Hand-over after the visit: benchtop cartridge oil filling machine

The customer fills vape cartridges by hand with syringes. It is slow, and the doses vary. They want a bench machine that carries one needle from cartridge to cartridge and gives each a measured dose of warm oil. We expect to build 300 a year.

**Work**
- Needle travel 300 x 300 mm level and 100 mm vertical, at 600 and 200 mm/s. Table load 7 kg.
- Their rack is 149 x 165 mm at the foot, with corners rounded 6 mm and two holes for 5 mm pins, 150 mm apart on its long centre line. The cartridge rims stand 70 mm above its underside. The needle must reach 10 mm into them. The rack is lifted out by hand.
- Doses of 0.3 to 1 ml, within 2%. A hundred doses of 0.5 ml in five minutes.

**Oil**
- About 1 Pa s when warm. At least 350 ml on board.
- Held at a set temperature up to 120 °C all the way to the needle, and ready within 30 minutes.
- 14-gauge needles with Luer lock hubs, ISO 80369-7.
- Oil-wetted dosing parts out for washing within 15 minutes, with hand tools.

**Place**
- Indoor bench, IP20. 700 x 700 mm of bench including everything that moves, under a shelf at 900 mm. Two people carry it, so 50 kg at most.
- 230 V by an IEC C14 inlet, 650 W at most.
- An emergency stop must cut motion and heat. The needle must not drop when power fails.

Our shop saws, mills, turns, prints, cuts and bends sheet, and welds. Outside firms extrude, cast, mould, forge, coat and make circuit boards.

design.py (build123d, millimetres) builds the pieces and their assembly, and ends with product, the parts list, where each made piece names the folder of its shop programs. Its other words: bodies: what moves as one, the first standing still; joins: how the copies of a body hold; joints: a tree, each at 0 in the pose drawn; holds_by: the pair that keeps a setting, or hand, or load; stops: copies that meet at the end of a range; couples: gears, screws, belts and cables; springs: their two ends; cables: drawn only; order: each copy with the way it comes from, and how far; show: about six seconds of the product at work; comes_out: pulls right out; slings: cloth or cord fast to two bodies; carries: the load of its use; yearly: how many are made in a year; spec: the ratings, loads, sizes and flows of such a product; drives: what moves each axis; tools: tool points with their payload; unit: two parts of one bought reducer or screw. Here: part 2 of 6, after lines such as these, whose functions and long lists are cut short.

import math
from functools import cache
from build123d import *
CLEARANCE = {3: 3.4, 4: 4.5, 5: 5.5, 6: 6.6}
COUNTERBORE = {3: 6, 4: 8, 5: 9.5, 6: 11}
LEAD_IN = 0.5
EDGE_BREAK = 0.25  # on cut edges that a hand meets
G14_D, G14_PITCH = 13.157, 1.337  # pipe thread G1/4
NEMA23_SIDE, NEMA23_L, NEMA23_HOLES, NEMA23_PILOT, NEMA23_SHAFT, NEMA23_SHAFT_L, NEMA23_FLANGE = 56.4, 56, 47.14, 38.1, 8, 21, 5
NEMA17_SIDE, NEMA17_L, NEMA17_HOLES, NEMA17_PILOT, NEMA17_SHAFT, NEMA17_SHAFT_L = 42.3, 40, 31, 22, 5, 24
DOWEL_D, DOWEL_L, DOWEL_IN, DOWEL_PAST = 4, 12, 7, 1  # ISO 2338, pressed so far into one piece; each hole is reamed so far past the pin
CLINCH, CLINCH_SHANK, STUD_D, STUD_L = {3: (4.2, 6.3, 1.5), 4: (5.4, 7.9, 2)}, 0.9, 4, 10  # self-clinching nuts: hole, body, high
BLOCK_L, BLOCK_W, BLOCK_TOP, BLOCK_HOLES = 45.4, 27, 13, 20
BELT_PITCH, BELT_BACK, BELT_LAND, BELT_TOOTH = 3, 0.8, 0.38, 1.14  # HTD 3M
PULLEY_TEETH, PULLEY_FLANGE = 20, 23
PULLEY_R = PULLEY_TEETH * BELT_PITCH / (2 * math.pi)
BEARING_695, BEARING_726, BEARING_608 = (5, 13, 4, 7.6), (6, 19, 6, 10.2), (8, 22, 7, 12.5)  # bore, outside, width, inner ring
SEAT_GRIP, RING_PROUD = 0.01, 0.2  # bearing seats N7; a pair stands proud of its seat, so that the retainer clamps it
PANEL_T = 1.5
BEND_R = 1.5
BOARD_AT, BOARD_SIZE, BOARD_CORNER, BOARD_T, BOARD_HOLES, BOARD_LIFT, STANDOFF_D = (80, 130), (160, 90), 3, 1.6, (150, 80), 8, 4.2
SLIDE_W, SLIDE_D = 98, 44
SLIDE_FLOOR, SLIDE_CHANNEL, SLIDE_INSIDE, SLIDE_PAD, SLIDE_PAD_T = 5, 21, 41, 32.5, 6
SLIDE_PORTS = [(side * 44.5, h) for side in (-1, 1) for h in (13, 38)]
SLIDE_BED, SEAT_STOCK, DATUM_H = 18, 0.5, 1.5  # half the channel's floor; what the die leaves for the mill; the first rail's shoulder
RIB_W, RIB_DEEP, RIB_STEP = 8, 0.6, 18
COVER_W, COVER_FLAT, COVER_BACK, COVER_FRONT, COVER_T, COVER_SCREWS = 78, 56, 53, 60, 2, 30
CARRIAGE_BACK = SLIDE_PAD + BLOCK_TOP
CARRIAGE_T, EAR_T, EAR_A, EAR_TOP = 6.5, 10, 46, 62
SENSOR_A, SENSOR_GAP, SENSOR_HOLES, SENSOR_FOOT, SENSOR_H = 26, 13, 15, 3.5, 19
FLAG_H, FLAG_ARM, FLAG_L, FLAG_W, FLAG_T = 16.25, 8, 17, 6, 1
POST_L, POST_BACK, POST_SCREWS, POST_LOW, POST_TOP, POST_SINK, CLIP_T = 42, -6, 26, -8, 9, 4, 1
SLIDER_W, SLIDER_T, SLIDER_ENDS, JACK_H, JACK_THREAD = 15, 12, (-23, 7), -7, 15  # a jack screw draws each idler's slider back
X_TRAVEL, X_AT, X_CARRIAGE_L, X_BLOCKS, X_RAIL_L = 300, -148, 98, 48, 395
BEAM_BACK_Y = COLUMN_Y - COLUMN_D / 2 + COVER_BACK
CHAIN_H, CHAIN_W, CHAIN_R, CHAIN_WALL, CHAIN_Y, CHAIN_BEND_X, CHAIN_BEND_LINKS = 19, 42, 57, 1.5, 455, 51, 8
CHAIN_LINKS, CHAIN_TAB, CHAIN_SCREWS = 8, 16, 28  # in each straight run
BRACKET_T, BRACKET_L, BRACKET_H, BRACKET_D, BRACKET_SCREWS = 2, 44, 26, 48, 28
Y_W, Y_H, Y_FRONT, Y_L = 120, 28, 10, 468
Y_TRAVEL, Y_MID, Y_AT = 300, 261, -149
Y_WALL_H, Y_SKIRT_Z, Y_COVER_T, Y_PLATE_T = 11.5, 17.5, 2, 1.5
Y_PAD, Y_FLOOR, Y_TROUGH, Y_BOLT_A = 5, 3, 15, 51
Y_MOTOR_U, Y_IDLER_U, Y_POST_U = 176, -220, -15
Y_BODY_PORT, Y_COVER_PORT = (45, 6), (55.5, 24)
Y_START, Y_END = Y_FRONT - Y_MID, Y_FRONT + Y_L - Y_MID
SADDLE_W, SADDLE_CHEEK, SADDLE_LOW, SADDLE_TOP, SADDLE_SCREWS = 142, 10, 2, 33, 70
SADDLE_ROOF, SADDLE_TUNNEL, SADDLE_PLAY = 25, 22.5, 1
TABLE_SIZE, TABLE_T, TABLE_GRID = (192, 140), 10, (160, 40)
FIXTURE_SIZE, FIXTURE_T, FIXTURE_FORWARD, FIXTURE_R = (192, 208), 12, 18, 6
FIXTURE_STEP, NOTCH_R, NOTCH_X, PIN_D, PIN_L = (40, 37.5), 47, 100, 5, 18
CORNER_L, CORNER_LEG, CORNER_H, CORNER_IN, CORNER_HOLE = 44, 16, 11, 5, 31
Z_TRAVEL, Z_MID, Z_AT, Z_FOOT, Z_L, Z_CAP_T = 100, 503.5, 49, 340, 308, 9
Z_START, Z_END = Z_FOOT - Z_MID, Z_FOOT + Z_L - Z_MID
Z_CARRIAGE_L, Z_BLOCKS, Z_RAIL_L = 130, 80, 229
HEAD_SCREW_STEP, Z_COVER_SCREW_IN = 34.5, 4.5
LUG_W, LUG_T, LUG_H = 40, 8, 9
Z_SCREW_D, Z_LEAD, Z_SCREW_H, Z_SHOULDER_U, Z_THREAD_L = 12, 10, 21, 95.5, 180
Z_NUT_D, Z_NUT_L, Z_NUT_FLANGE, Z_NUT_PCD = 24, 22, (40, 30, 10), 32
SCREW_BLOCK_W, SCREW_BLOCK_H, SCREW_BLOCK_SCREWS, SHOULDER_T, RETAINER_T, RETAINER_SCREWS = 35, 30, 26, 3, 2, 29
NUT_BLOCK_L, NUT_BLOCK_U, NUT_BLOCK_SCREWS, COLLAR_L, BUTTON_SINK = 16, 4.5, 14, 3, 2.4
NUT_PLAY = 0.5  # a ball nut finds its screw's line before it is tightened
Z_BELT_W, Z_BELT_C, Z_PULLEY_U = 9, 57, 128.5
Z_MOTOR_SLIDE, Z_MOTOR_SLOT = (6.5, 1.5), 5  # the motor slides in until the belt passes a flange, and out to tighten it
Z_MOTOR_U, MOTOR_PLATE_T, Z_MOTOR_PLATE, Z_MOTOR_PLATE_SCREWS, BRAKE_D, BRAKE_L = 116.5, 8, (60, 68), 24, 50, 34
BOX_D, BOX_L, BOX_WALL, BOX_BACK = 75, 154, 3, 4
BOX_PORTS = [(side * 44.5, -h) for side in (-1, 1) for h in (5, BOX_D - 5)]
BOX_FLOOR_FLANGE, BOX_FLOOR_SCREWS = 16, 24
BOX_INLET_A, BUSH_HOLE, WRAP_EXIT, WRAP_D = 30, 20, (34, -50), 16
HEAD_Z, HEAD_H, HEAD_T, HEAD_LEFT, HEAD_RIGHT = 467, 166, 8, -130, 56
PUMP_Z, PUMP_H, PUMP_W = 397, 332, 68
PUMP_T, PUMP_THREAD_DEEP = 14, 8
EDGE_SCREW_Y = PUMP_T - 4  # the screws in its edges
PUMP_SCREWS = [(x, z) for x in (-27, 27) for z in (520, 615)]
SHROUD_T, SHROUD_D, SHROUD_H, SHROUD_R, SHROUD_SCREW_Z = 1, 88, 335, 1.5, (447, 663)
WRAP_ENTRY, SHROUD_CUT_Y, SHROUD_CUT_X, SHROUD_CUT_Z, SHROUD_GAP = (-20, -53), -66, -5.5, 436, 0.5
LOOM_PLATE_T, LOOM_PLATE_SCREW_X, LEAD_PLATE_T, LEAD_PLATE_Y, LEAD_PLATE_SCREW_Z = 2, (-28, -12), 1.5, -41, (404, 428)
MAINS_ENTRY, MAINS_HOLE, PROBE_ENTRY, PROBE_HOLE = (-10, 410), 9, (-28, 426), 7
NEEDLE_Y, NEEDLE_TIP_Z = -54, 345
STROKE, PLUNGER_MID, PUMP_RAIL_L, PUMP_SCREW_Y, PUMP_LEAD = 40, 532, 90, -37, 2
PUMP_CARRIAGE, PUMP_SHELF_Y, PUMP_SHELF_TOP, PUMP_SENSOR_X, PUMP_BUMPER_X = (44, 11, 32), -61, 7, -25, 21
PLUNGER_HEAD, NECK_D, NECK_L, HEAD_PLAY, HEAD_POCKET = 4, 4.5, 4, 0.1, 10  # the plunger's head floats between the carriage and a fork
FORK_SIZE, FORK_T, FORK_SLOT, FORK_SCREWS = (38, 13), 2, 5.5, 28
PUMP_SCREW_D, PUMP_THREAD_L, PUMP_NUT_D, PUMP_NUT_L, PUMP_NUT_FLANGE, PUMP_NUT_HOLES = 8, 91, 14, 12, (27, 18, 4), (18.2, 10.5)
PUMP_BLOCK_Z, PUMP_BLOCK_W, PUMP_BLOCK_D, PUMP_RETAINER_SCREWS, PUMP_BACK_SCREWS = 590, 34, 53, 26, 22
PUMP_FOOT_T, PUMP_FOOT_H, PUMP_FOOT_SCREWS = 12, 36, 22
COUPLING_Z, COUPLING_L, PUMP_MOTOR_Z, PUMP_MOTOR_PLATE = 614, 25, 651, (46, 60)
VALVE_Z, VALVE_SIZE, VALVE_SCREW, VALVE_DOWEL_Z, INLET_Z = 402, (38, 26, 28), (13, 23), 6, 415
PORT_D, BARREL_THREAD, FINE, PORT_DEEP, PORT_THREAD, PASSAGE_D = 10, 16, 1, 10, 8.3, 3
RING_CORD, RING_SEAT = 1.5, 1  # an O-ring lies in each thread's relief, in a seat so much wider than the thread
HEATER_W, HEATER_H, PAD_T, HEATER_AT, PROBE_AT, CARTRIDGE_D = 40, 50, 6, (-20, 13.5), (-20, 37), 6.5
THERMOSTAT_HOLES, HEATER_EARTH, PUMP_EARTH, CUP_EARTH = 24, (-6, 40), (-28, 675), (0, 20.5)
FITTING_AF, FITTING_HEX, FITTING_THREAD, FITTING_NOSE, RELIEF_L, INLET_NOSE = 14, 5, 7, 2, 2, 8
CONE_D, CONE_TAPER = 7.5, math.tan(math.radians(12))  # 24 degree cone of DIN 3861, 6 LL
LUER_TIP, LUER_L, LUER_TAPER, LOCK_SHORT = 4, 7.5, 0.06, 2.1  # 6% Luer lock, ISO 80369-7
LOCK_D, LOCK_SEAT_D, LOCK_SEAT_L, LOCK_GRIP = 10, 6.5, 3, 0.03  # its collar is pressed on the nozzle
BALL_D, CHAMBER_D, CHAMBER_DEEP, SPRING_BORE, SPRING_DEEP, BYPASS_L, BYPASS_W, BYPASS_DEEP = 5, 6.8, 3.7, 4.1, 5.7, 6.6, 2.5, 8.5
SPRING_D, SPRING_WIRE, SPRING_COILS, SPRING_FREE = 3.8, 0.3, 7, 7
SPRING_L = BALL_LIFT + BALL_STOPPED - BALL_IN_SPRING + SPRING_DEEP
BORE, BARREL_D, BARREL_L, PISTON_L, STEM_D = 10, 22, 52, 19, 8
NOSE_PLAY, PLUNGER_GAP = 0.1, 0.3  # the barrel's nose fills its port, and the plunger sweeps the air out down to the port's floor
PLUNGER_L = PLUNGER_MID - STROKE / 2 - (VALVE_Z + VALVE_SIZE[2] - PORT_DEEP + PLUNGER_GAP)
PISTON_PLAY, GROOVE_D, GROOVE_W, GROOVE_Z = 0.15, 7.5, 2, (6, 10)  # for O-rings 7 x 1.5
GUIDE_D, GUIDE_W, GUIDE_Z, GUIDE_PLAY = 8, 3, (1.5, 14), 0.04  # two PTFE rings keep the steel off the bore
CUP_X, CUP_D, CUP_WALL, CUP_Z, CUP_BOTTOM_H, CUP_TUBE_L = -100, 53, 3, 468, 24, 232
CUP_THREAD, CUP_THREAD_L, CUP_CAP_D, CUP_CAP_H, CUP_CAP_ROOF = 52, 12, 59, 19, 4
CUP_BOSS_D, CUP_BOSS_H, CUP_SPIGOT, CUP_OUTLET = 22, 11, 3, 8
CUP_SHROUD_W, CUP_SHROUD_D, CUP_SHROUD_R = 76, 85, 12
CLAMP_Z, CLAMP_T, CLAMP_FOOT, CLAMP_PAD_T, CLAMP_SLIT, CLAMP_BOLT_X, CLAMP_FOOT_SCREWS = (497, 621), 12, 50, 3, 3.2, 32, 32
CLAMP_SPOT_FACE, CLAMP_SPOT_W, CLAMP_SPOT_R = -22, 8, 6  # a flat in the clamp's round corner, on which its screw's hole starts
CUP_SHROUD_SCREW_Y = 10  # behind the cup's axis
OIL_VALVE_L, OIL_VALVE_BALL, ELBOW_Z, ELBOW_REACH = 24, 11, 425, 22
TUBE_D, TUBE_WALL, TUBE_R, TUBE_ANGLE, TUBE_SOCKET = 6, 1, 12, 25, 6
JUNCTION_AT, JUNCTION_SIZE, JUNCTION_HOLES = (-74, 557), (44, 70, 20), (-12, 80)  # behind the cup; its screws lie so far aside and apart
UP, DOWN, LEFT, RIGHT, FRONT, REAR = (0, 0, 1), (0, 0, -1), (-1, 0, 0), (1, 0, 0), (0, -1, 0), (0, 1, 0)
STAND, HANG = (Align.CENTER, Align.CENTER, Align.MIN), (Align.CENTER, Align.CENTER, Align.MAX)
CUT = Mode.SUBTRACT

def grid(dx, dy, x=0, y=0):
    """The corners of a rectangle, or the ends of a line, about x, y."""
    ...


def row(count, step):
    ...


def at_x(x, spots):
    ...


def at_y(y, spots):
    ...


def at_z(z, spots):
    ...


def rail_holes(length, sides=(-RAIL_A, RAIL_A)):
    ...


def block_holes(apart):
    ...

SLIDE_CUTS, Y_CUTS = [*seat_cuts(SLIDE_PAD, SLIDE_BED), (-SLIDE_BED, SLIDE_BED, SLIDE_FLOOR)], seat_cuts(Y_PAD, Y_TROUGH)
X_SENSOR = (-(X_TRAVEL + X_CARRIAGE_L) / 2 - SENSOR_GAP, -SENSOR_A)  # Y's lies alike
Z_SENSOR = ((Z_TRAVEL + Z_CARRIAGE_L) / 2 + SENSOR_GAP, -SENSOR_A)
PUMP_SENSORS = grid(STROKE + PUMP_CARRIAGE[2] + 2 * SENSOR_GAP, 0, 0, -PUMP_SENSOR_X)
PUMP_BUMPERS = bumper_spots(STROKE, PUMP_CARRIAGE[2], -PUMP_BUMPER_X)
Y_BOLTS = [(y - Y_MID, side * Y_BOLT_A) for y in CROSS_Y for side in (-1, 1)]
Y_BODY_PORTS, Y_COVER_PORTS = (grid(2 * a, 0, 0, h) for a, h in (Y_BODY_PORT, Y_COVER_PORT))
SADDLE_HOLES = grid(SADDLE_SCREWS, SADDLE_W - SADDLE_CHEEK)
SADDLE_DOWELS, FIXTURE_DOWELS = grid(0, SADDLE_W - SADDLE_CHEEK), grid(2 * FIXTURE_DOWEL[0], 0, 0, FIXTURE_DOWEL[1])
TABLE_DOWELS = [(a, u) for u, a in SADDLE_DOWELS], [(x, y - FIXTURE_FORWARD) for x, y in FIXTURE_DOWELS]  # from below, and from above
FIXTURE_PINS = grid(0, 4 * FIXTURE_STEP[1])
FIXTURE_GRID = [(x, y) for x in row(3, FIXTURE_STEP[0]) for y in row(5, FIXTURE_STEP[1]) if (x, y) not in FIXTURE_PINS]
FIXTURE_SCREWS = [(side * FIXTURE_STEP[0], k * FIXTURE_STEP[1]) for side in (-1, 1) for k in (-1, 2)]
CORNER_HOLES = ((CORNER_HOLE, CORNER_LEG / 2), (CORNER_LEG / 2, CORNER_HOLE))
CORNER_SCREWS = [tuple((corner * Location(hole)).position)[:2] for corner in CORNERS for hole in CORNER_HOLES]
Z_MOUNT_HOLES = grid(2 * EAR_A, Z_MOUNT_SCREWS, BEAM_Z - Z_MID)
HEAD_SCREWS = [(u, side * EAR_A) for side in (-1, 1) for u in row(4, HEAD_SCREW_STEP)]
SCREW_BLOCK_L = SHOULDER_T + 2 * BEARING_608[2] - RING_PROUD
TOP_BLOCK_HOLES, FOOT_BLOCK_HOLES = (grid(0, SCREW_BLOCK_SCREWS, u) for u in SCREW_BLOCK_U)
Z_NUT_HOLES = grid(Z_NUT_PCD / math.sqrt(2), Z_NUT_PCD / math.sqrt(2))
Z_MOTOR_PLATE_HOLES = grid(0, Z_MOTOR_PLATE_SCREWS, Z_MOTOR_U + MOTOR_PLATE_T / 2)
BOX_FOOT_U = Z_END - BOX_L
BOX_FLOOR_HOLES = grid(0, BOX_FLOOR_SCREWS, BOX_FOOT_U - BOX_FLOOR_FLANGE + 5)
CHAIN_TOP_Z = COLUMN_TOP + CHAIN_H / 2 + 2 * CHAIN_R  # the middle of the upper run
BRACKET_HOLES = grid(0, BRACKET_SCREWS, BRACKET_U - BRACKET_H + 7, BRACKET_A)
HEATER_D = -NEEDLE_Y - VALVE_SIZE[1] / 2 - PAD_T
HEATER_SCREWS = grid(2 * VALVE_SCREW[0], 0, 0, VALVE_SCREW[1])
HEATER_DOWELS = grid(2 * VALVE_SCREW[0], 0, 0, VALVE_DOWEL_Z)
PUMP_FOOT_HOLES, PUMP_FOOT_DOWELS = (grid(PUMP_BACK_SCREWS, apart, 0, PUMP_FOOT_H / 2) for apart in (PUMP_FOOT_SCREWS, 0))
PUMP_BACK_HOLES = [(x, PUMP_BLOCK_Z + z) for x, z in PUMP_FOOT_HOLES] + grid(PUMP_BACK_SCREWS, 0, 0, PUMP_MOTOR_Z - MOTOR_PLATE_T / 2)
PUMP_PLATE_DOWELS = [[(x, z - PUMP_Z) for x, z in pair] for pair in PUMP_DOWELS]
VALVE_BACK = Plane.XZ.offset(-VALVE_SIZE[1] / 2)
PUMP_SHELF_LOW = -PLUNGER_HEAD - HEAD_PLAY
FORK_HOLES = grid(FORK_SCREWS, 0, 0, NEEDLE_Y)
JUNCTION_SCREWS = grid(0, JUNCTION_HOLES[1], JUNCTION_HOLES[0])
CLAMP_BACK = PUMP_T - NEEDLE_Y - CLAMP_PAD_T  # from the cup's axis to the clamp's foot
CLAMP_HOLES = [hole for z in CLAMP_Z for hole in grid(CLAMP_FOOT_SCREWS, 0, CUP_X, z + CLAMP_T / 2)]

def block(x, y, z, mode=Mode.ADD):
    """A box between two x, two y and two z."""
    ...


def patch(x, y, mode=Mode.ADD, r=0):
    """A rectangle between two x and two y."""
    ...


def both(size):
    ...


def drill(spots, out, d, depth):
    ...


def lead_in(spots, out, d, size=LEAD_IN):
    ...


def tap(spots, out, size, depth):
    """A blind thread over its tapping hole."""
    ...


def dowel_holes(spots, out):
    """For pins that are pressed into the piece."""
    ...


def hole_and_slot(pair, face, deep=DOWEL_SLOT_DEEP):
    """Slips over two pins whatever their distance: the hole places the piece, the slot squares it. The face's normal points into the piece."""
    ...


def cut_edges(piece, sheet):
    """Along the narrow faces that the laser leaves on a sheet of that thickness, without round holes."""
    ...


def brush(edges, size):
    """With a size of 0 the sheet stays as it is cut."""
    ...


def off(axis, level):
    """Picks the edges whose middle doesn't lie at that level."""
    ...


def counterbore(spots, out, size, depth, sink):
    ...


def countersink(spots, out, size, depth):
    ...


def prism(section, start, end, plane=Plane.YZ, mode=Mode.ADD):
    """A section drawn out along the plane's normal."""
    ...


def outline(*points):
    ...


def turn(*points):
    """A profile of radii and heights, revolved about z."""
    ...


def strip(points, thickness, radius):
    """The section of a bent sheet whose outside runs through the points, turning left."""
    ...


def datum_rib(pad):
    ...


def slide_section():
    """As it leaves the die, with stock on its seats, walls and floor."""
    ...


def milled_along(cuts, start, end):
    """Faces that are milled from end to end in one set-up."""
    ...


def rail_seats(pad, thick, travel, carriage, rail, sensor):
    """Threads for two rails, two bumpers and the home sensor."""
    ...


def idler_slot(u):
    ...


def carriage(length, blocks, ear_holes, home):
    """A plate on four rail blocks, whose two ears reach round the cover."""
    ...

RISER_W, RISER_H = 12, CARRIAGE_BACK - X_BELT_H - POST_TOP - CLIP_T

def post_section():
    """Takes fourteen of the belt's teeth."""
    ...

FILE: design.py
def make_x_belt_post():
    """Screwed from behind the beam, so that the belt is changed with the Z slide in place."""
    with BuildPart() as post:
        prism(post_section(), POST_LOW, POST_TOP, Plane.XY)
        counterbore(at_z(POST_LOW, grid(POST_SCREWS, 0)), DOWN, 3, POST_TOP - POST_LOW, POST_SINK)
    return post.part


def make_belt_clip():
    """Lies on the post and keeps the belt in its teeth."""
    back = round(PULLEY_R + BELT_BACK, 2) + CLIP_T
    with BuildPart() as clip:
        prism(strip([(back, POST_LOW - POST_TOP), (back, CLIP_T), (POST_BACK, CLIP_T)], CLIP_T, CLIP_T), *both(POST_L))
        drill(at_z(0, grid(POST_SCREWS, 0)), DOWN, CLEARANCE[3], CLIP_T)
    return clip.part


def make_belt_riser():
    with BuildPart() as riser:
        Box(POST_L, RISER_W, RISER_H)
        drill(at_z(RISER_H / 2, grid(POST_SCREWS, 0)), UP, CLEARANCE[3], RISER_H)
    return riser.part


def make_sensor_flag():
    blade = FLAG_ARM + FLAG_T / 2
    with BuildPart() as flag:
        prism(strip([(-4, 0), (blade, 0), (blade, FLAG_L)], FLAG_T, FLAG_T), *both(FLAG_W), Plane.XZ)
        drill([(0, 0, 0)], DOWN, CLEARANCE[3], FLAG_T)
    return flag.part


# ================================================================ Y module and table
def y_body_section():
    """As it leaves the die, with stock on its seats and walls."""
    wall, pad = SLIDE_INSIDE - SEAT_STOCK, Y_PAD + SEAT_STOCK
    half = [(Y_W / 2, 0), (Y_W / 2, Y_WALL_H / 2 - 0.5), (Y_W / 2 - 0.5, Y_WALL_H / 2), (Y_W / 2, Y_WALL_H / 2 + 0.5), (Y_W / 2, Y_WALL_H), (wall, Y_WALL_H), (wall, pad), (Y_TROUGH + pad - Y_FLOOR, pad), (Y_TROUGH, Y_FLOOR)]
    with BuildSketch() as section:
        add(outline(*[(-a, h) for a, h in half[::-1]], *half))
        datum_rib(Y_PAD)
    return section.sketch


def make_y_body():
    with BuildPart() as body:
        prism(y_body_section(), Y_START, Y_END)
        milled_along(Y_CUTS, Y_START, Y_END)
        rail_seats(Y_PAD, Y_PAD, Y_TRAVEL, X_CARRIAGE_L, X_RAIL_L, X_SENSOR)
        drill([(Y_MOTOR_U, 0, Y_PAD)], UP, NEMA23_PILOT + 0.1, Y_PAD)
        drill(at_z(Y_PAD, grid(NEMA23_HOLES, NEMA23_HOLES, Y_MOTOR_U)), UP, 4, Y_PAD)
        prism(idler_slot(Y_IDLER_U), 0, Y_FLOOR, Plane.XY, CUT)
        counterbore(at_z(Y_WALL_H, Y_BOLTS), UP, 5, Y_WALL_H, 5.5)
        for end, out in ((Y_START, LEFT), (Y_END, RIGHT)):
            tap(at_x(end, Y_BODY_PORTS), out, 4, 9)
    return body.part


def y_cover_section():
    edge, port = Y_W / 2, Y_COVER_PORT
    half = [(edge - 1, Y_H), (edge, Y_H - 1), (edge, Y_SKIRT_Z), (edge - Y_COVER_T, Y_SKIRT_Z), (edge - Y_COVER_T, port[1] - 3), (port[0] - 3, port[1] - 3), (port[0] - 3, Y_H - Y_COVER_T)]
    return outline(*half, *[(-a, h) for a, h in half[::-1]])


def make_y_cover():
    with BuildPart() as cover:
        prism(y_cover_section(), Y_START, Y_END)
        for end, out in ((Y_START, LEFT), (Y_END, RIGHT)):
            tap(at_x(end, Y_COVER_PORTS), out, 3, 8)
    return cover.part


def make_y_end_plate():
    """Its tongue reaches under the deck; the front one holds the idler's jack screw."""
    with BuildPart() as plate:
        with BuildSketch() as sketch:
            patch(both(Y_W), (0, Y_H))
            patch(both(SLIDER_W), (-SLIDER_T, 0))
            fillet(sketch.vertices().group_by(Axis.Y)[-1] + sketch.vertices().group_by(Axis.Y)[0], 2)
        extrude(amount=Y_PLATE_T)
        drill(at_z(0, [*Y_BODY_PORTS, (0, JACK_H)]), DOWN, CLEARANCE[4], Y_PLATE_T)
        drill(at_z(0, Y_COVER_PORTS), DOWN, CLEARANCE[3], Y_PLATE_T)
    return plate.part


SADDLE_SEAT = (13, SLIDE_INSIDE + 1, Y_PAD + BLOCK_TOP)  # on the rail blocks: from a, to a, at h


def saddle_section(stock=0):
    """Its wings pass under the cover's skirts and rise as two cheeks; the die leaves stock on its seats and on the cheeks."""
    edge, cheek, top, (inner, outer, seat) = SADDLE_W / 2, SADDLE_W / 2 - SADDLE_CHEEK, SADDLE_TOP + stock, SADDLE_SEAT
    wing, roof = (Y_WALL_H + SADDLE_PLAY, Y_SKIRT_Z - SADDLE_PLAY), Y_COVER_PORT[0] - 4.5
    half = [(roof, SADDLE_ROOF), (roof, wing[1]), (cheek, wing[1]), (cheek, top), (edge, top), (edge, SADDLE_LOW), (cheek, SADDLE_LOW), (cheek, wing[0]), (outer, wing[0]), (outer, seat - stock), (inner, seat - stock), (inner, SADDLE_TUNNEL)]
    return outline(*half, *[(-a, h) for a, h in half[::-1]])


def make_saddle():
    seat = SADDLE_SEAT[2]
    with BuildPart() as saddle:
        prism(saddle_section(), *both(X_CARRIAGE_L))
        counterbore(at_z(SADDLE_ROOF, block_holes(X_BLOCKS)), UP, 3, SADDLE_ROOF - seat, SADDLE_ROOF - seat - 3)
        countersink(at_z(SADDLE_ROOF, grid(POST_SCREWS, 0, Y_POST_U)), UP, 3, SADDLE_ROOF - SADDLE_TUNNEL)
        tap(at_z(SADDLE_TOP, SADDLE_HOLES), UP, 5, 10)
        dowel_holes(at_z(SADDLE_TOP, SADDLE_DOWELS), UP)
        tap([(-X_CARRIAGE_L / 2, FLAG_ARM - SENSOR_A, Y_PAD + FLAG_H)], LEFT, 3, 6)
    return saddle.part


def make_table():
    with BuildPart() as table:
        with BuildSketch():
            RectangleRounded(*TABLE_SIZE, 2)
        extrude(amount=TABLE_T)
        counterbore(at_z(TABLE_T, [(a, u) for u, a in SADDLE_HOLES]), UP, 5, TABLE_T, 5.5)
        drill(at_z(TABLE_T, [(x, y - FIXTURE_FORWARD) for x, y in FIXTURE_SCREWS] + grid(*TABLE_GRID)), UP, 5, TABLE_T)
        hole_and_slot(TABLE_DOWELS[0], Plane.XY)
        drill(at_z(TABLE_T, TABLE_DOWELS[1]), UP, DOWEL_D, TABLE_T)
    return table.part


def make_fixture_plate():
    with BuildPart() as plate:
        with BuildSketch() as sketch:
            Rectangle(*FIXTURE_SIZE)
            with Locations(*grid(2 * NOTCH_X, 0)):  # for the fingers that lift the rack out
                Circle(NOTCH_R, mode=CUT)
            fillet([v for v in sketch.vertices() if abs(v.Y) > 1], FIXTURE_R)
        extrude(amount=FIXTURE_T)
        counterbore(at_z(FIXTURE_T, FIXTURE_GRID), UP, 5, FIXTURE_T, 7.5)
        drill(at_z(FIXTURE_T, FIXTURE_PINS + CORNER_SCREWS), UP, 5, FIXTURE_T)
        hole_and_slot(FIXTURE_DOWELS, Plane.XY)
    return plate.part


def make_corner_block():
    with BuildPart() as corner:
        with BuildSketch() as sketch:
            add(outline((0, 0), (CORNER_L, 0), (CORNER_L, CORNER_LEG), (CORNER_LEG, CORNER_LEG), (CORNER_LEG, CORNER_L), (0, CORNER_L)))
            fillet([v for v in sketch.vertices() if max(v.X, v.Y) > CORNER_LEG + 1], 2)
            fillet([v for v in sketch.vertices() if abs(v.X - v.Y) < 0.1], 5)
        extrude(amount=CORNER_H)
        counterbore(at_z(CORNER_H, CORNER_HOLES), UP, 5, CORNER_H, 7)
    return corner.part


# ================================================================ Z slide
def belt_window():
    """The belt's way to the motor."""
    with BuildSketch() as window:
        patch((Z_PULLEY_U - 2, Z_END + 10), both(PULLEY_FLANGE + 3), r=4)
    return window.sketch


def make_z_body():
    with BuildPart() as body:
        prism(slide_section(), Z_START, Z_END)
        milled_along(SLIDE_CUTS, Z_START, Z_END)
        rail_seats(SLIDE_PAD, SLIDE_PAD_T, Z_TRAVEL, Z_CARRIAGE_L, Z_RAIL_L, Z_SENSOR)
        countersink(at_z(SLIDE_FLOOR, Z_MOUNT_HOLES), UP, 5, SLIDE_FLOOR)
        countersink(at_z(0, TOP_BLOCK_HOLES), DOWN, 4, SLIDE_FLOOR)
        counterbore(at_z(0, FOOT_BLOCK_HOLES), DOWN, 4, SLIDE_FLOOR, BUTTON_SINK)  # the foot block settles where the screw puts it
        drill(at_z(0, Z_MOTOR_PLATE_HOLES), DOWN, CLEARANCE[4], SLIDE_FLOOR)
        drill(at_z(0, BOX_FLOOR_HOLES), DOWN, 4, SLIDE_FLOOR)
        prism(belt_window(), 0, SLIDE_FLOOR, Plane.XY, CUT)
        for end, out in ((Z_START, LEFT), (Z_END, RIGHT)):
            tap(at_x(end, SLIDE_PORTS), out, 4, 10)
    return body.part


def make_z_carriage():
    with BuildPart() as piece:
        carriage(Z_CARRIAGE_L, Z_BLOCKS, HEAD_SCREWS, 1)
        counterbore(at_z(CARRIAGE_T, grid(0, NUT_BLOCK_SCREWS, NUT_BLOCK_U)), UP, 4, CARRIAGE_T, BUTTON_SINK)
    return piece.part


def z_cap(behind, ports):
    """x is across, y is h; the outer face is z = 0, and the lug for the cover's screws stands on the inner one."""
    edge, flat = SLIDE_W / 2, COVER_FLAT / 2
    prism(outline((-edge, -behind), (edge, -behind), (edge, SLIDE_D), (COVER_W / 2, COVER_FRONT - 4), (flat, COVER_FRONT), (-flat, COVER_FRONT), (-COVER_W / 2, COVER_FRONT - 4), (-edge, SLIDE_D)), 0, Z_CAP_T, Plane.XY)
    block(both(LUG_W), (COVER_BACK - LUG_T, COVER_BACK), (Z_CAP_T, Z_CAP_T + LUG_H))
    drill(at_y(COVER_BACK, grid(COVER_SCREWS, 0, 0, Z_CAP_T + Z_COVER_SCREW_IN)), REAR, 4, LUG_T)
    countersink(at_z(0, ports), DOWN, 4, Z_CAP_T)


def make_z_bottom_cap():
    with BuildPart() as cap:
        z_cap(0, SLIDE_PORTS)
    return cap.part


def make_z_top_cap():
    with BuildPart() as cap:
        z_cap(BOX_D, SLIDE_PORTS + BOX_PORTS)
        drill([(-WRAP_EXIT[0], WRAP_EXIT[1], 0)], DOWN, BUSH_HOLE, Z_CAP_T)
    return cap.part


def box_section():
    edge = SLIDE_W / 2
    with BuildSketch() as section:
        patch(both(SLIDE_W), (-BOX_D, 0))
        patch(both(SLIDE_W - 2 * BOX_WALL), (BOX_BACK - BOX_D, 0), CUT)
        for a, h in BOX_PORTS:
            with Locations((a, h)):
                Rectangle(7.5, 10)
        with Locations(*[(side * edge, h - BOX_D / 2) for side in (-1, 1) for h in row(4, RIB_STEP)]):
            Rectangle(2 * RIB_DEEP, RIB_W, mode=CUT)
    return section.sketch


def make_motor_box():
    with BuildPart() as box:
        prism(box_section(), BOX_FOOT_U, Z_END)
        for end, out in ((BOX_FOOT_U, LEFT), (Z_END, RIGHT)):
            tap(at_x(end, BOX_PORTS), out, 4, 10)
        drill(at_z(-BOX_D, BRACKET_HOLES), DOWN, 4, BOX_BACK)
        drill([(CHAIN_TOP_Z - Z_MID, BOX_INLET_A, -BOX_D)], DOWN, BUSH_HOLE, BOX_BACK)
    return box.part


def make_motor_box_floor():
    """x is across, y is h, z is up; the box stands on z = 0."""
    with BuildPart() as floor:
        prism(strip([(0, -BOX_FLOOR_FLANGE), (0, 0), (-BOX_D, 0)], PANEL_T, BEND_R), *both(BOX_FLOOR_SCREWS + 20))
        block(both(SLIDE_W), (-BOX_D, -3 * PANEL_T - BEND_R), (-PANEL_T, 0))
        for side in (-1, 1):
            block((side * SLIDE_W / 2, side * (BOX_FLOOR_SCREWS / 2 + 13)), (-BOX_D, 0), (-PANEL_T, 0))
        drill(at_z(0, BOX_PORTS), UP, CLEARANCE[4], PANEL_T)
        drill(at_y(0, [(a, u - BOX_FOOT_U) for u, a in BOX_FLOOR_HOLES]), REAR, CLEARANCE[4], PANEL_T)
    return floor.part


SHELF_HOLES = grid(0, CHAIN_SCREWS, -CHAIN_TAB / 2, CHAIN_Y - (BEAM_BACK_Y - EAR_TOP + BOX_D))


def make_chain_bracket():
    """Its back lies on y = 0, its shelf under z = 0."""
    with BuildPart() as bracket:
        prism(strip([(BRACKET_D, 0), (0, 0), (0, -BRACKET_H)], BRACKET_T, BRACKET_T), *both(BRACKET_L))
        drill(at_y(0, grid(BRACKET_SCREWS, 0, 0, 7 - BRACKET_H)), FRONT, CLEARANCE[4], BRACKET_T)
        drill(at_z(0, SHELF_HOLES), UP, CLINCH[4][0], BRACKET_T)
    return bracket.part


def motor_shelf(size, back_screws):
    """A plate whose edge y = 0 is screwed to the slide."""
    with BuildSketch() as sketch:
        patch(both(size[0]), (-size[1], 0))
        chamfer(sketch.vertices().group_by(Axis.Y)[0], 3)
    extrude(sketch.sketch, amount=MOTOR_PLATE_T)
    tap(at_y(0, grid(back_screws, 0, 0, MOTOR_PLATE_T / 2)), REAR, 4, 9)


Z_MOTOR_Y = Z_SCREW_H - Z_BELT_C
Z_MOTOR_HOLES = grid(NEMA23_HOLES, NEMA23_HOLES, 0, Z_MOTOR_Y)


def motor_slots(spots, width):
    with BuildSketch() as slots:
        with Locations(*[(x, y + (Z_MOTOR_SLIDE[0] - Z_MOTOR_SLIDE[1]) / 2) for x, y in spots]):
            SlotCenterToCenter(sum(Z_MOTOR_SLIDE), width, rotation=90)
    return slots.sketch


def pilot_slot():
    return motor_slots([(0, Z_MOTOR_Y)], NEMA23_PILOT + 0.4)


def make_z_motor_plate():
    with BuildPart() as plate:
        motor_shelf(Z_MOTOR_PLATE, Z_MOTOR_PLATE_SCREWS)
        for slots in (pilot_slot(), motor_slots(Z_MOTOR_HOLES, Z_MOTOR_SLOT)):
            prism(slots, 0, MOTOR_PLATE_T, Plane.XY, CUT)
    return plate.part


def bearing_seat(width, depth, back, bearing, retainer_screws):
    """A block that seats a pair of bearings about z on a shoulder; its back lies at y = back."""
    length = SHOULDER_T + 2 * bearing[2] - RING_PROUD
    block(both(width), (back - depth, back), (0, length))
    drill([(0, 0, length)], UP, bearing[1] - 5, length)
    drill([(0, 0, length)], UP, bearing[1] - SEAT_GRIP, length - SHOULDER_T)
    lead_in([(0, 0, length)], UP, bearing[1] - SEAT_GRIP)
    tap(at_z(length, grid(retainer_screws, 0)), UP, 3, 7.5)


def make_screw_block():
    back = Z_SCREW_H - SLIDE_FLOOR
    with BuildPart() as piece:
        bearing_seat(SCREW_BLOCK_W, SCREW_BLOCK_H, back, BEARING_608, RETAINER_SCREWS)
        tap(at_y(back, grid(SCREW_BLOCK_SCREWS, 0, 0, SCREW_BLOCK_L / 2)), REAR, 4, 8.2)
    return piece.part


def retainer(width, bearing, screws):
    with BuildPart() as plate:
        with BuildSketch():
            RectangleRounded(width, bearing[1] + 4, 3)
        extrude(amount=RETAINER_T)
        drill([(0, 0, 0)], DOWN, bearing[1] - 4, RETAINER_T)
        drill(at_z(0, grid(screws, 0)), DOWN, CLEARANCE[3], RETAINER_T)
    return plate.part


def make_z_retainer():
    return retainer(SCREW_BLOCK_W + 2, BEARING_608, RETAINER_SCREWS)


def make_nut_block():
    """The ball nut's flange lies on z = 0, the carriage on its front."""
    front, back = Z_SCREW_H - CARRIAGE_BACK, Z_SCREW_H - SLIDE_FLOOR - 1
    with BuildPart() as piece:
        block(both(SCREW_BLOCK_W), (front, back), (-NUT_BLOCK_L, 0))
        drill([(0, 0, 0)], UP, Z_NUT_D + NUT_PLAY, NUT_BLOCK_L)
        lead_in([(0, 0, 0)], UP, Z_NUT_D + NUT_PLAY)
        tap(at_z(0, Z_NUT_HOLES), UP, 4, 8)
        tap(at_y(front, grid(NUT_BLOCK_SCREWS, 0, 0, -NUT_BLOCK_L / 2)), FRONT, 4, 7.5)
    return piece.part

# ================================================================ head
def make_head_plate():
    """Its face lies on y = 0; heights count from its lower edge."""
    low = lambda spots: [(x, z - HEAD_Z) for x, z in spots]
    with BuildPart() as plate:
        block((HEAD_LEFT, HEAD_RIGHT), (0, HEAD_T), (0, HEAD_H))
        fillet(plate.edges().filter_by(Axis.Y), 2)
        counterbore(at_y(0, low([(a, Z_MID + Z_AT + u) for u, a in HEAD_SCREWS])), FRONT, 5, HEAD_T, 5)
        countersink(at_y(HEAD_T, low(PUMP_SCREWS + CLAMP_HOLES)), REAR, 5, HEAD_T)
        drill(at_y(0, low([(JUNCTION_AT[0] + x, JUNCTION_AT[1] + z) for x, z in JUNCTION_SCREWS])), FRONT, 4, HEAD_T)
    return plate.part


def make_pump_plate():
    low = lambda spots: [(x, z - PUMP_Z) for x, z in spots]
    slid = lambda spots: low([(-a, PLUNGER_MID + u) for u, a in spots])
    with BuildPart() as plate:
        block(both(PUMP_W), (0, PUMP_T), (0, PUMP_H))
        tap(at_y(0, slid(rail_holes(PUMP_RAIL_L, [0]) + [hole for sensor in PUMP_SENSORS for hole in grid(SENSOR_HOLES, 0, *sensor)])), FRONT, 3, PUMP_THREAD_DEEP)
        tap(at_y(0, slid(PUMP_BUMPERS)), FRONT, 5, PUMP_THREAD_DEEP)
        tap(at_y(0, low([PUMP_EARTH])), FRONT, 4, PUMP_THREAD_DEEP)
        drill(at_y(0, low(PUMP_SCREWS)), FRONT, 5, PUMP_T)
        countersink(at_y(PUMP_T, low(PUMP_BACK_HOLES + [(x, VALVE_Z + z) for x, z in HEATER_SCREWS])), REAR, 4, PUMP_T)
        for pair in PUMP_PLATE_DOWELS:  # the slots lie across the screw's thrust, so both pins bear it
            hole_and_slot(pair, Plane.XZ.offset(-PUMP_T), PUMP_T)
        for side, heights in ((-1, SHROUD_SCREW_Z + LEAD_PLATE_SCREW_Z), (1, SHROUD_SCREW_Z)):
            tap([(side * PUMP_W / 2, EDGE_SCREW_Y, z - PUMP_Z) for z in heights], (side, 0, 0), 3, 7)
        tap([(x, EDGE_SCREW_Y, PUMP_H) for x in LOOM_PLATE_SCREW_X], UP, 3, 7)
    return plate.part


def make_pump_motor_plate():
    axis = [(0, PUMP_SCREW_Y, MOTOR_PLATE_T)]
    with BuildPart() as plate:
        motor_shelf(PUMP_MOTOR_PLATE, PUMP_BACK_SCREWS)
        drill(axis, UP, NEMA17_PILOT + 0.1, MOTOR_PLATE_T)
        lead_in(axis, UP, NEMA17_PILOT + 0.1)
        drill(at_z(MOTOR_PLATE_T, grid(NEMA17_HOLES, NEMA17_HOLES, 0, PUMP_SCREW_Y)), UP, CLEARANCE[3], MOTOR_PLATE_T)
    return plate.part


def make_pump_bearing_block():
    """Its tall foot takes the screw's thrust to the plate by four screws and two dowels."""
    back = -PUMP_SCREW_Y
    with BuildPart() as piece:
        bearing_seat(PUMP_BLOCK_W, PUMP_BLOCK_D, back, BEARING_726, PUMP_RETAINER_SCREWS)
        block(both(PUMP_BLOCK_W), (back - PUMP_FOOT_T, back), (0, PUMP_FOOT_H))
        tap(at_y(back, PUMP_FOOT_HOLES), REAR, 4, 8.2)
        dowel_holes(at_y(back, PUMP_FOOT_DOWELS), REAR)
    return piece.part


def make_pump_retainer():
    return retainer(PUMP_BLOCK_W, BEARING_726, PUMP_RETAINER_SCREWS)


def make_plunger_carriage():
    """A plate on the rail block with a shelf; under the shelf lie the ball nut's flange and, in a pocket, the plunger's head."""
    width, depth, high = PUMP_CARRIAGE
    front, nut = -BLOCK_TOP - depth, [(0, PUMP_SCREW_Y, PUMP_SHELF_LOW)]
    with BuildPart() as piece:
        block(both(width), (front, -BLOCK_TOP), both(high))
        block(both(width), (PUMP_SHELF_Y, front), (PUMP_SHELF_LOW, PUMP_SHELF_TOP))
        drill([(0, NEEDLE_Y, PUMP_SHELF_LOW)], DOWN, HEAD_POCKET, -PUMP_SHELF_LOW)
        block(both(HEAD_POCKET), (PUMP_SHELF_Y, NEEDLE_Y), (PUMP_SHELF_LOW, 0), CUT)
        drill(nut, DOWN, PUMP_NUT_D + NUT_PLAY, PUMP_SHELF_TOP - PUMP_SHELF_LOW)
        lead_in(nut, DOWN, PUMP_NUT_D + NUT_PLAY)
        drill(at_z(PUMP_SHELF_LOW, grid(*PUMP_NUT_HOLES, 0, PUMP_SCREW_Y) + FORK_HOLES), DOWN, 3, PUMP_SHELF_TOP - PUMP_SHELF_LOW)
        drill(at_y(front, grid(BLOCK_HOLES, BLOCK_HOLES)), FRONT, CLEARANCE[3], depth)
        for side in (-1, 1):
            tap([(PUMP_SENSOR_X + FLAG_ARM, -FLAG_H, side * high / 2)], (0, 0, side), 3, 6)
    return piece.part


def make_plunger_fork():
    """Lifts the plunger by its head, which is the origin; its slot opens to the front."""
    front = PUMP_SHELF_Y - NEEDLE_Y
    with BuildPart() as fork:
        with BuildSketch():
            patch(both(FORK_SIZE[0]), (front, front + FORK_SIZE[1]), r=2)
            with Locations((0, front)):
                SlotCenterToCenter(-2 * front, FORK_SLOT, rotation=90, mode=CUT)
        extrude(amount=FORK_T)
        drill(at_z(0, grid(FORK_SCREWS, 0)), DOWN, CLEARANCE[3], FORK_T)
    return fork.part


def make_heater_block():
    """Carries the valve body on its front; its back lies on y = 0."""
    with BuildPart() as piece:
        block(both(HEATER_W), (-HEATER_D, 0), (0, HEATER_H))
        tap(at_y(0, HEATER_SCREWS), REAR, 4, 11)
        tap(at_y(-HEATER_D, HEATER_SCREWS), FRONT, 4, 11)
        drill(at_y(0, HEATER_DOWELS), REAR, DOWEL_D, HEATER_D)
        drill(at_x(-HEATER_W / 2, [HEATER_AT]), LEFT, CARTRIDGE_D + 0.05, HEATER_W)
        drill([(0, HEATER_AT[0], 0)], DOWN, 4, HEATER_AT[1])
        tap(at_x(-HEATER_W / 2, [PROBE_AT, HEATER_EARTH]), LEFT, 4, 8)
        tap(at_z(HEATER_H, grid(THERMOSTAT_HOLES, 0, 0, -HEATER_D / 2)), UP, 3, 6.5)
    return piece.part


def pad(width, high, thick, holes, size):
    with BuildPart() as piece:
        Box(width, high, thick, align=STAND)
        drill(at_z(thick, holes), UP, CLEARANCE[size], thick)
    return piece.part


def make_heater_pad():
    return pad(HEATER_W, HEATER_H, PAD_T, [(x, z - HEATER_H / 2) for x, z in HEATER_SCREWS + HEATER_DOWELS], 4)


def make_clamp_pad():
    return pad(CLAMP_FOOT, CLAMP_T, CLAMP_PAD_T, grid(CLAMP_FOOT_SCREWS, 0), 5)


VALVE_PORTS = (((0, 0, VALVE_SIZE[2]), UP, BARREL_THREAD), ((0, 0, 0), DOWN, PORT_D), ((-VALVE_SIZE[0] / 2, 0, INLET_Z - VALVE_Z), LEFT, PORT_D))


def ball_stop(place):
    """The spring's bore, whose mouth stops the ball, and the slot that leads the oil round both; it opens along the place's z."""
    with BuildSketch() as slot:
        SlotOverall(BYPASS_L, BYPASS_W)
    with Locations(place):
        Cylinder(SPRING_BORE / 2, SPRING_DEEP, align=HANG, mode=CUT)
    prism(slot.sketch, -BYPASS_DEEP, 0, Plane(place), CUT)


def bypass_ends(place):
    return [(place * Pos(x, 0)).position for x in both(BYPASS_L - BYPASS_W)]


INLET_STOP = Plane((PORT_DEEP - VALVE_SIZE[0] / 2, 0, INLET_Z - VALVE_Z), x_dir=REAR, z_dir=LEFT).location


def make_valve_body():
    """The barrel stands on top; the outlet ball seats on the floor of the lower port, and the inlet ball stops on the floor of the left one."""
    width, depth, high = VALVE_SIZE
    with BuildPart() as body:
        Box(width, depth, high, align=STAND)
        for spot, out, size in VALVE_PORTS:
            drill([spot], out, size - FINE, PORT_DEEP)
            drill([spot], out, size, PORT_THREAD)
            drill([spot], out, size + RING_SEAT, RELIEF_L)
            lead_in([spot], out, size + RING_SEAT, 0.3)
        drill([(0, 0, high)], UP, PASSAGE_D, high)
        ball_stop(INLET_STOP)
        drill(at_y(-depth / 2, HEATER_SCREWS), FRONT, CLEARANCE[4], depth)
        hole_and_slot(HEATER_DOWELS, VALVE_BACK)
    return body.part


FITTING_TIP = FITTING_THREAD + FITTING_NOSE
RELIEF_R, NOSE_R = PORT_D / 2 - 0.7, PORT_D / 2 - 0.75
PORT_END = [(NOSE_R, FITTING_TIP), (NOSE_R, FITTING_THREAD), (PORT_D / 2, FITTING_THREAD - 0.75), (PORT_D / 2, RELIEF_L), (RELIEF_R, RELIEF_L), (RELIEF_R, 0)]
HEX_R = FITTING_AF / math.sqrt(3)
CHAMBER_FLOOR = FITTING_TIP - CHAMBER_DEEP


def hexagon(across):
    with BuildSketch() as sketch:
        RegularPolygon(across / 2, 6, major_radius=False)
    return sketch.sketch


SEAT_END, SEAT_SOCKET_D = -FITTING_HEX - INLET_NOSE, TUBE_D + 0.05
SEAT_CONE = [(CONE_D / 2, SEAT_END), (SEAT_SOCKET_D / 2, SEAT_END + (CONE_D - SEAT_SOCKET_D) / 2 / CONE_TAPER)]
NUT_END = [(NOSE_R, SEAT_END), (PORT_D / 2, SEAT_END + 0.75), (PORT_D / 2, -FITTING_HEX - RELIEF_L)]


def make_inlet_seat():
    """Screws into the valve body along +z; the ball seats on its chamber's floor, the feed tube enters its other end."""
    with BuildPart() as seat:
        turn((0, FITTING_TIP), *PORT_END, (RELIEF_R, -FITTING_HEX - RELIEF_L), *NUT_END[::-1], *SEAT_CONE, (0, SEAT_CONE[1][1]))
        prism(hexagon(FITTING_AF), -FITTING_HEX, 0, Plane.XY)
        drill([(0, 0, FITTING_TIP)], UP, CHAMBER_D, CHAMBER_DEEP)
        drill([(0, 0, FITTING_TIP)], UP, PASSAGE_D, FITTING_TIP - SEAT_END)
        drill([(0, 0, SEAT_END)], DOWN, SEAT_SOCKET_D, TUBE_SOCKET)
    return seat.part


NOZZLE_BORE, LUER_ROOT, LOCK_SEAT_R = 2, -FITTING_HEX - LOCK_SEAT_L, (LOCK_SEAT_D + LOCK_GRIP) / 2
NOZZLE_END = LUER_ROOT - LUER_L
LUER_END = [(LUER_TIP / 2, NOZZLE_END), ((LUER_TIP + LUER_TAPER * LUER_L) / 2, LUER_ROOT), (LOCK_SEAT_R - 0.3, LUER_ROOT), (LOCK_SEAT_R, LUER_ROOT + 0.3), (LOCK_SEAT_R, -FITTING_HEX)]


def make_nozzle():
    with BuildPart() as nozzle:
        turn((0, FITTING_TIP), *PORT_END, (RELIEF_R, -FITTING_HEX), *LUER_END[::-1], (0, NOZZLE_END))
        prism(hexagon(FITTING_AF), -FITTING_HEX, 0, Plane.XY)
        drill([(0, 0, FITTING_TIP)], UP, CHAMBER_D, CHAMBER_DEEP)
        ball_stop(Pos(0, 0, CHAMBER_FLOOR))
        drill([(0, 0, FITTING_TIP)], UP, NOZZLE_BORE, FITTING_TIP - NOZZLE_END)
    return nozzle.part


def tube(bore, outside, length):
    with BuildPart() as piece:
        Cylinder(outside / 2, length, align=STAND)
        Cylinder(bore / 2, length, align=STAND, mode=CUT)
    return piece.part


def make_valve_spring():
    return tube(SPRING_D - 2 * SPRING_WIRE, SPRING_D, SPRING_L)


BARREL_TIP, BARREL_NOSE_R = NOSE_PLAY - PORT_DEEP, (BARREL_THREAD - FINE - NOSE_PLAY) / 2
BARREL_END = [(BARREL_NOSE_R, BARREL_TIP), (BARREL_NOSE_R, -FITTING_THREAD), (BARREL_THREAD / 2, 0.55 - FITTING_THREAD), (BARREL_THREAD / 2, -RELIEF_L)]
BARREL_RIM = [(BARREL_D / 2 - 1, BARREL_L), (BARREL_D / 2, BARREL_L - 1)]
BARREL_MOUTH = [(BORE / 2 + 0.6, BARREL_L), (BORE / 2, BARREL_L - 1.5)]  # leads the O-rings in
BARREL_RELIEF_R = BARREL_THREAD / 2 - 0.7


def make_barrel():
    """Its shoulder lies on z = 0; a knurled band takes the fingers."""
    with BuildPart() as barrel:
        turn((BORE / 2, BARREL_TIP), *BARREL_END, (BARREL_RELIEF_R, -RELIEF_L), (BARREL_RELIEF_R, 0), (BARREL_D / 2, 0), *BARREL_RIM[::-1], *BARREL_MOUTH)
    return barrel.part


PISTON_R = (BORE - PISTON_PLAY) / 2
PISTON_NOSE = [(PISTON_R - LEAD_IN, 0), (PISTON_R, LEAD_IN)]
PISTON_GROOVES = sorted([(z, z + GROOVE_W, GROOVE_D) for z in GROOVE_Z] + [(z, z + GUIDE_W, GUIDE_D) for z in GUIDE_Z])
NECK = (PLUNGER_L - PLUNGER_HEAD - NECK_L, PLUNGER_L - PLUNGER_HEAD, NECK_D)
STEM = [(STEM_D / 2 - LEAD_IN, PLUNGER_L), (STEM_D / 2, PLUNGER_L - LEAD_IN), (STEM_D / 2, PISTON_L + 1), (PISTON_R, PISTON_L)]


def make_plunger():
    with BuildPart() as plunger:
        turn((0, 0), *PISTON_NOSE, *STEM[::-1], (0, PLUNGER_L))
        for low, high, d in [*PISTON_GROOVES, NECK]:
            revolve(Plane.XZ * outline((d / 2, low), (BORE, low), (BORE, high), (d / 2, high)), Axis.Z, mode=CUT)
    return plunger.part


TUBE_START = CUP_X + ELBOW_REACH - TUBE_SOCKET
TUBE_END = -VALVE_SIZE[0] / 2 - FITTING_HEX - INLET_NOSE + TUBE_SOCKET
TUBE_SLANT = (ELBOW_Z - INLET_Z) / math.tan(math.radians(TUBE_ANGLE))
TUBE_FLAT = (TUBE_END - TUBE_START - TUBE_SLANT) / 2
TUBE_PATH = [(0, 0, 0), (TUBE_FLAT, 0, 0), (TUBE_FLAT + TUBE_SLANT, 0, INLET_Z - ELBOW_Z), (TUBE_END - TUBE_START, 0, INLET_Z - ELBOW_Z)]


def feed_path():
    with BuildLine() as path:
        FilletPolyline(*TUBE_PATH, radius=TUBE_R)
    return path.wire()


def make_feed_tube():
    with BuildPart() as feed:
        with BuildSketch(Plane.YZ):
            Circle(TUBE_D / 2)
            Circle(TUBE_D / 2 - TUBE_WALL, mode=CUT)
        sweep(path=feed_path())
    return feed.part


CUP_BORE = CUP_D - 2 * CUP_WALL
CUP_PORT, G14_CORE = (12.6, 10.5), 11.8  # depth of the G1/4 port and of its thread
CUP_BOSS = [(CUP_BOSS_D / 2 - LEAD_IN, 0), (CUP_BOSS_D / 2, LEAD_IN), (CUP_BOSS_D / 2, CUP_BOSS_H), (CUP_D / 2, CUP_BOSS_H)]
CUP_RIM = [(CUP_BORE / 2 - 0.1, CUP_BOTTOM_H + CUP_SPIGOT), (CUP_BORE / 2 - 0.1, CUP_BOTTOM_H), (CUP_D / 2, CUP_BOTTOM_H)]
CUP_FUNNEL = [(CUP_BORE / 2 - 1.5, CUP_BOTTOM_H + CUP_SPIGOT), (CUP_OUTLET / 2, 15)]
CUP_NECK = [(CUP_THREAD / 2 - 0.7, CUP_TUBE_L), (CUP_THREAD / 2, CUP_TUBE_L - 0.7), (CUP_THREAD / 2, CUP_TUBE_L - CUP_THREAD_L - 2.5), (CUP_D / 2, CUP_TUBE_L - CUP_THREAD_L - 3)]


def make_cup_bottom():
    """A funnel with a spigot for the tube; the valve screws into its boss."""
    top = CUP_BOTTOM_H
    with BuildPart() as bottom:
        turn((0, 0), *CUP_BOSS, *CUP_RIM[::-1], *CUP_FUNNEL, (0, CUP_FUNNEL[-1][1]))
        drill([(0, 0, 0)], DOWN, CUP_OUTLET, top)
        drill([(0, 0, 0)], DOWN, G14_CORE, CUP_PORT[0])
        drill([(0, 0, 0)], DOWN, G14_D, CUP_PORT[1])
        tap(at_z(CUP_BOSS_H, [CUP_EARTH]), DOWN, 4, 6.5)
    return bottom.part


def make_cup_tube():
    with BuildPart() as cup:
        turn((CUP_BORE / 2, 0), (CUP_D / 2, 0), *CUP_NECK[::-1], (CUP_BORE / 2, CUP_TUBE_L))
    return cup.part


CAP_RELIEF, CAP_RELIEF_D, CAP_VENT, CAP_EDGE, CAP_MOUTH = 3, CUP_THREAD + 0.4, 1.5, 1, CUP_CAP_ROOF - CUP_CAP_H
CAP_SKIRT = [(CUP_D / 2 + 0.3, CAP_MOUTH), (CUP_D / 2 + 0.3, CAP_MOUTH + 3.2), (CUP_THREAD / 2, CAP_MOUTH + 4)]


def make_cup_cap():
    """Knurled outside; its roof, which has a vent, sits on the tube at z = 0."""
    with BuildPart() as cap:
        with Locations((0, 0, CAP_MOUTH)):
            Cylinder(CUP_CAP_D / 2, CUP_CAP_H, align=STAND)
        chamfer(cap.edges().filter_by(GeomType.CIRCLE), CAP_EDGE)
        revolve(Plane.XZ * outline((0, 0), (0, CAP_MOUTH), *CAP_SKIRT, (CUP_THREAD / 2, 0)), Axis.Z, mode=CUT)
        drill([(0, 0, 0)], UP, CAP_RELIEF_D, CAP_RELIEF)
        drill([(0, 0, 0)], DOWN, CAP_VENT, CUP_CAP_ROOF)
    return cap.part


CLAMP_HALF = CUP_SHROUD_W / 2 - SHROUD_T
CLAMP_BOLT_SEAT = -10


def make_cup_clamp():
    """A slit ring about z, with a foot toward the head plate, and a flat in one corner for the drill of its screw."""
    with BuildPart() as clamp:
        with BuildSketch() as sketch:
            patch(both(2 * CLAMP_HALF), both(2 * CLAMP_HALF - 0.4), r=CUP_SHROUD_R + 1)
            patch(both(CLAMP_FOOT), (0, CLAMP_BACK))
            fillet([v for v in sketch.vertices() if abs(abs(v.X) - CLAMP_FOOT / 2) < 0.01 and 30 < v.Y < CLAMP_BACK - 1], 6)
            patch((CLAMP_BOLT_X - CLAMP_SPOT_W / 2 - CLAMP_SPOT_R, 2 * CLAMP_HALF), (-2 * CLAMP_HALF, CLAMP_SPOT_FACE), CUT, CLAMP_SPOT_R)
            Circle(CUP_D / 2, mode=CUT)
            patch((0, CLAMP_HALF), both(CLAMP_SLIT), CUT)
        extrude(amount=CLAMP_T)
        drill([(CLAMP_BOLT_X, -CLAMP_HALF, CLAMP_T / 2)], FRONT, COUNTERBORE[3], CLAMP_HALF + CLAMP_BOLT_SEAT)
        drill([(CLAMP_BOLT_X, -CLAMP_HALF, CLAMP_T / 2)], FRONT, CLEARANCE[3], CLAMP_HALF)
        tap([(CLAMP_BOLT_X, CLAMP_SLIT / 2, CLAMP_T / 2)], FRONT, 3, 11)
        tap(at_y(CLAMP_BACK, grid(CLAMP_FOOT_SCREWS, 0, 0, CLAMP_T / 2)), REAR, 5, 11)
        tap([(-CLAMP_HALF, CUP_SHROUD_SCREW_Y, CLAMP_T / 2)], LEFT, 3, 6)
    return clamp.part


def make_cup_shroud(edge=EDGE_BREAK):
    half = CUP_SHROUD_W / 2
    with BuildPart() as shroud:
        prism(strip([(-half, CUP_SHROUD_D - half), (-half, -half), (half, -half), (half, CUP_SHROUD_D - half)], SHROUD_T, CUP_SHROUD_R), 0, HEAD_H - 1, Plane.XY)
        brush(cut_edges(shroud, SHROUD_T), edge)
        drill([(-half, CUP_SHROUD_SCREW_Y, z + CLAMP_T / 2 - HEAD_Z) for z in CLAMP_Z], LEFT, CLEARANCE[3], SHROUD_T)
    return shroud.part


SHROUD_Z, SHROUD_SIDE_H = PUMP_Z - 1, SHROUD_H - SHROUD_T - 0.4
SHROUD_SEAM_Y = -34  # the left side is welded on here, as the brake can't close so deep a channel


def make_pump_shroud(edge=EDGE_BREAK):
    """A channel whose front folds over as its roof; its edges are brushed, but for the weld's."""
    half, front, bend = PUMP_W / 2 + SHROUD_T, PUMP_T - SHROUD_D, SHROUD_R + SHROUD_T
    with BuildPart() as shroud:
        prism(strip([(-half, SHROUD_SEAM_Y), (-half, front), (half, front), (half, PUMP_T)], SHROUD_T, SHROUD_R), 0, SHROUD_H - bend - 0.5, Plane.XY)
        prism(strip([(PUMP_T, SHROUD_H), (front, SHROUD_H), (front, SHROUD_H - 10)], SHROUD_T, SHROUD_R), *both(2 * (half - bend) - 1))
        block(both(2 * half), (front + bend + 1, PUMP_T), (SHROUD_H - SHROUD_T, SHROUD_H))
        for side, rear in ((-1, SHROUD_SEAM_Y), (1, PUMP_T)):
            block((side * half, side * (half - SHROUD_T)), (front + bend + 1, rear), (0, SHROUD_SIDE_H))
        drill([(half, EDGE_SCREW_Y, z - SHROUD_Z) for z in SHROUD_SCREW_Z], RIGHT, CLEARANCE[3], SHROUD_T)
        block((-half, SHROUD_CUT_X), (SHROUD_CUT_Y, PUMP_T), (SHROUD_H - SHROUD_T, SHROUD_H), CUT)  # for the loom plate
        block((-half, SHROUD_T - half), (SHROUD_CUT_Y, PUMP_T), (0, SHROUD_CUT_Z - SHROUD_Z), CUT)  # for the feed line and the lead plate
        brush(cut_edges(shroud, SHROUD_T).filter_by(off(Axis.Y, SHROUD_SEAM_Y)), edge)
    return shroud.part


def make_pump_shroud_side(edge=EDGE_BREAK):
    """Lies flat: x to the rear, y up."""
    with BuildPart() as side:
        block((SHROUD_SEAM_Y, PUMP_T), (SHROUD_CUT_Z - SHROUD_Z, SHROUD_SIDE_H), (0, SHROUD_T))
        brush(cut_edges(side, SHROUD_T).filter_by(off(Axis.X, SHROUD_SEAM_Y)), edge)
        drill([(EDGE_SCREW_Y, z - SHROUD_Z, 0) for z in SHROUD_SCREW_Z], DOWN, CLEARANCE[3], SHROUD_T)
    return side.part


def make_loom_plate():
    """Lies on the pump plate's top edge, and holds the end of the arch."""
    with BuildPart() as plate:
        with BuildSketch():
            patch((SHROUD_GAP - PUMP_W / 2, SHROUD_CUT_X - SHROUD_GAP), (SHROUD_CUT_Y + SHROUD_GAP, PUMP_T), r=1)
        extrude(amount=LOOM_PLATE_T)
        drill([(*WRAP_ENTRY, 0)], DOWN, BUSH_HOLE, LOOM_PLATE_T)
        drill([(x, EDGE_SCREW_Y, 0) for x in LOOM_PLATE_SCREW_X], DOWN, CLEARANCE[3], LOOM_PLATE_T)
    return plate.part


def make_lead_plate():
    """Lies flat as the shroud's side does, and holds the leads of the heater block and of the mat's probe."""
    with BuildPart() as plate:
        with BuildSketch():
            patch((LEAD_PLATE_Y, PUMP_T), (0, SHROUD_CUT_Z - SHROUD_GAP - SHROUD_Z), r=1)
        extrude(amount=LEAD_PLATE_T)
        for (y, z), d in ((MAINS_ENTRY, MAINS_HOLE), (PROBE_ENTRY, PROBE_HOLE)):
            drill([(y, z - SHROUD_Z, 0)], DOWN, d, LEAD_PLATE_T)
        drill([(EDGE_SCREW_Y, z - SHROUD_Z, 0) for z in LEAD_PLATE_SCREW_Z], DOWN, CLEARANCE[3], LEAD_PLATE_T)
    return plate.part


def make_controller_board():
    with BuildPart() as board:
        with BuildSketch():
            RectangleRounded(*BOARD_SIZE, BOARD_CORNER)
        extrude(amount=BOARD_T)
        drill(at_z(0, grid(*BOARD_HOLES)), DOWN, 3.2, BOARD_T)
    return board.part


# ================================================================ bought: fasteners and seals
def socket(key, top, deep):
    prism(hexagon(key), top - deep, top, Plane.XY, CUT)


def dome(across, high):
    return (across / 2, 0), (across / 2, 0.3 * high), (0.4 * across, 0.7 * high), (0.24 * across, high), (0, high)
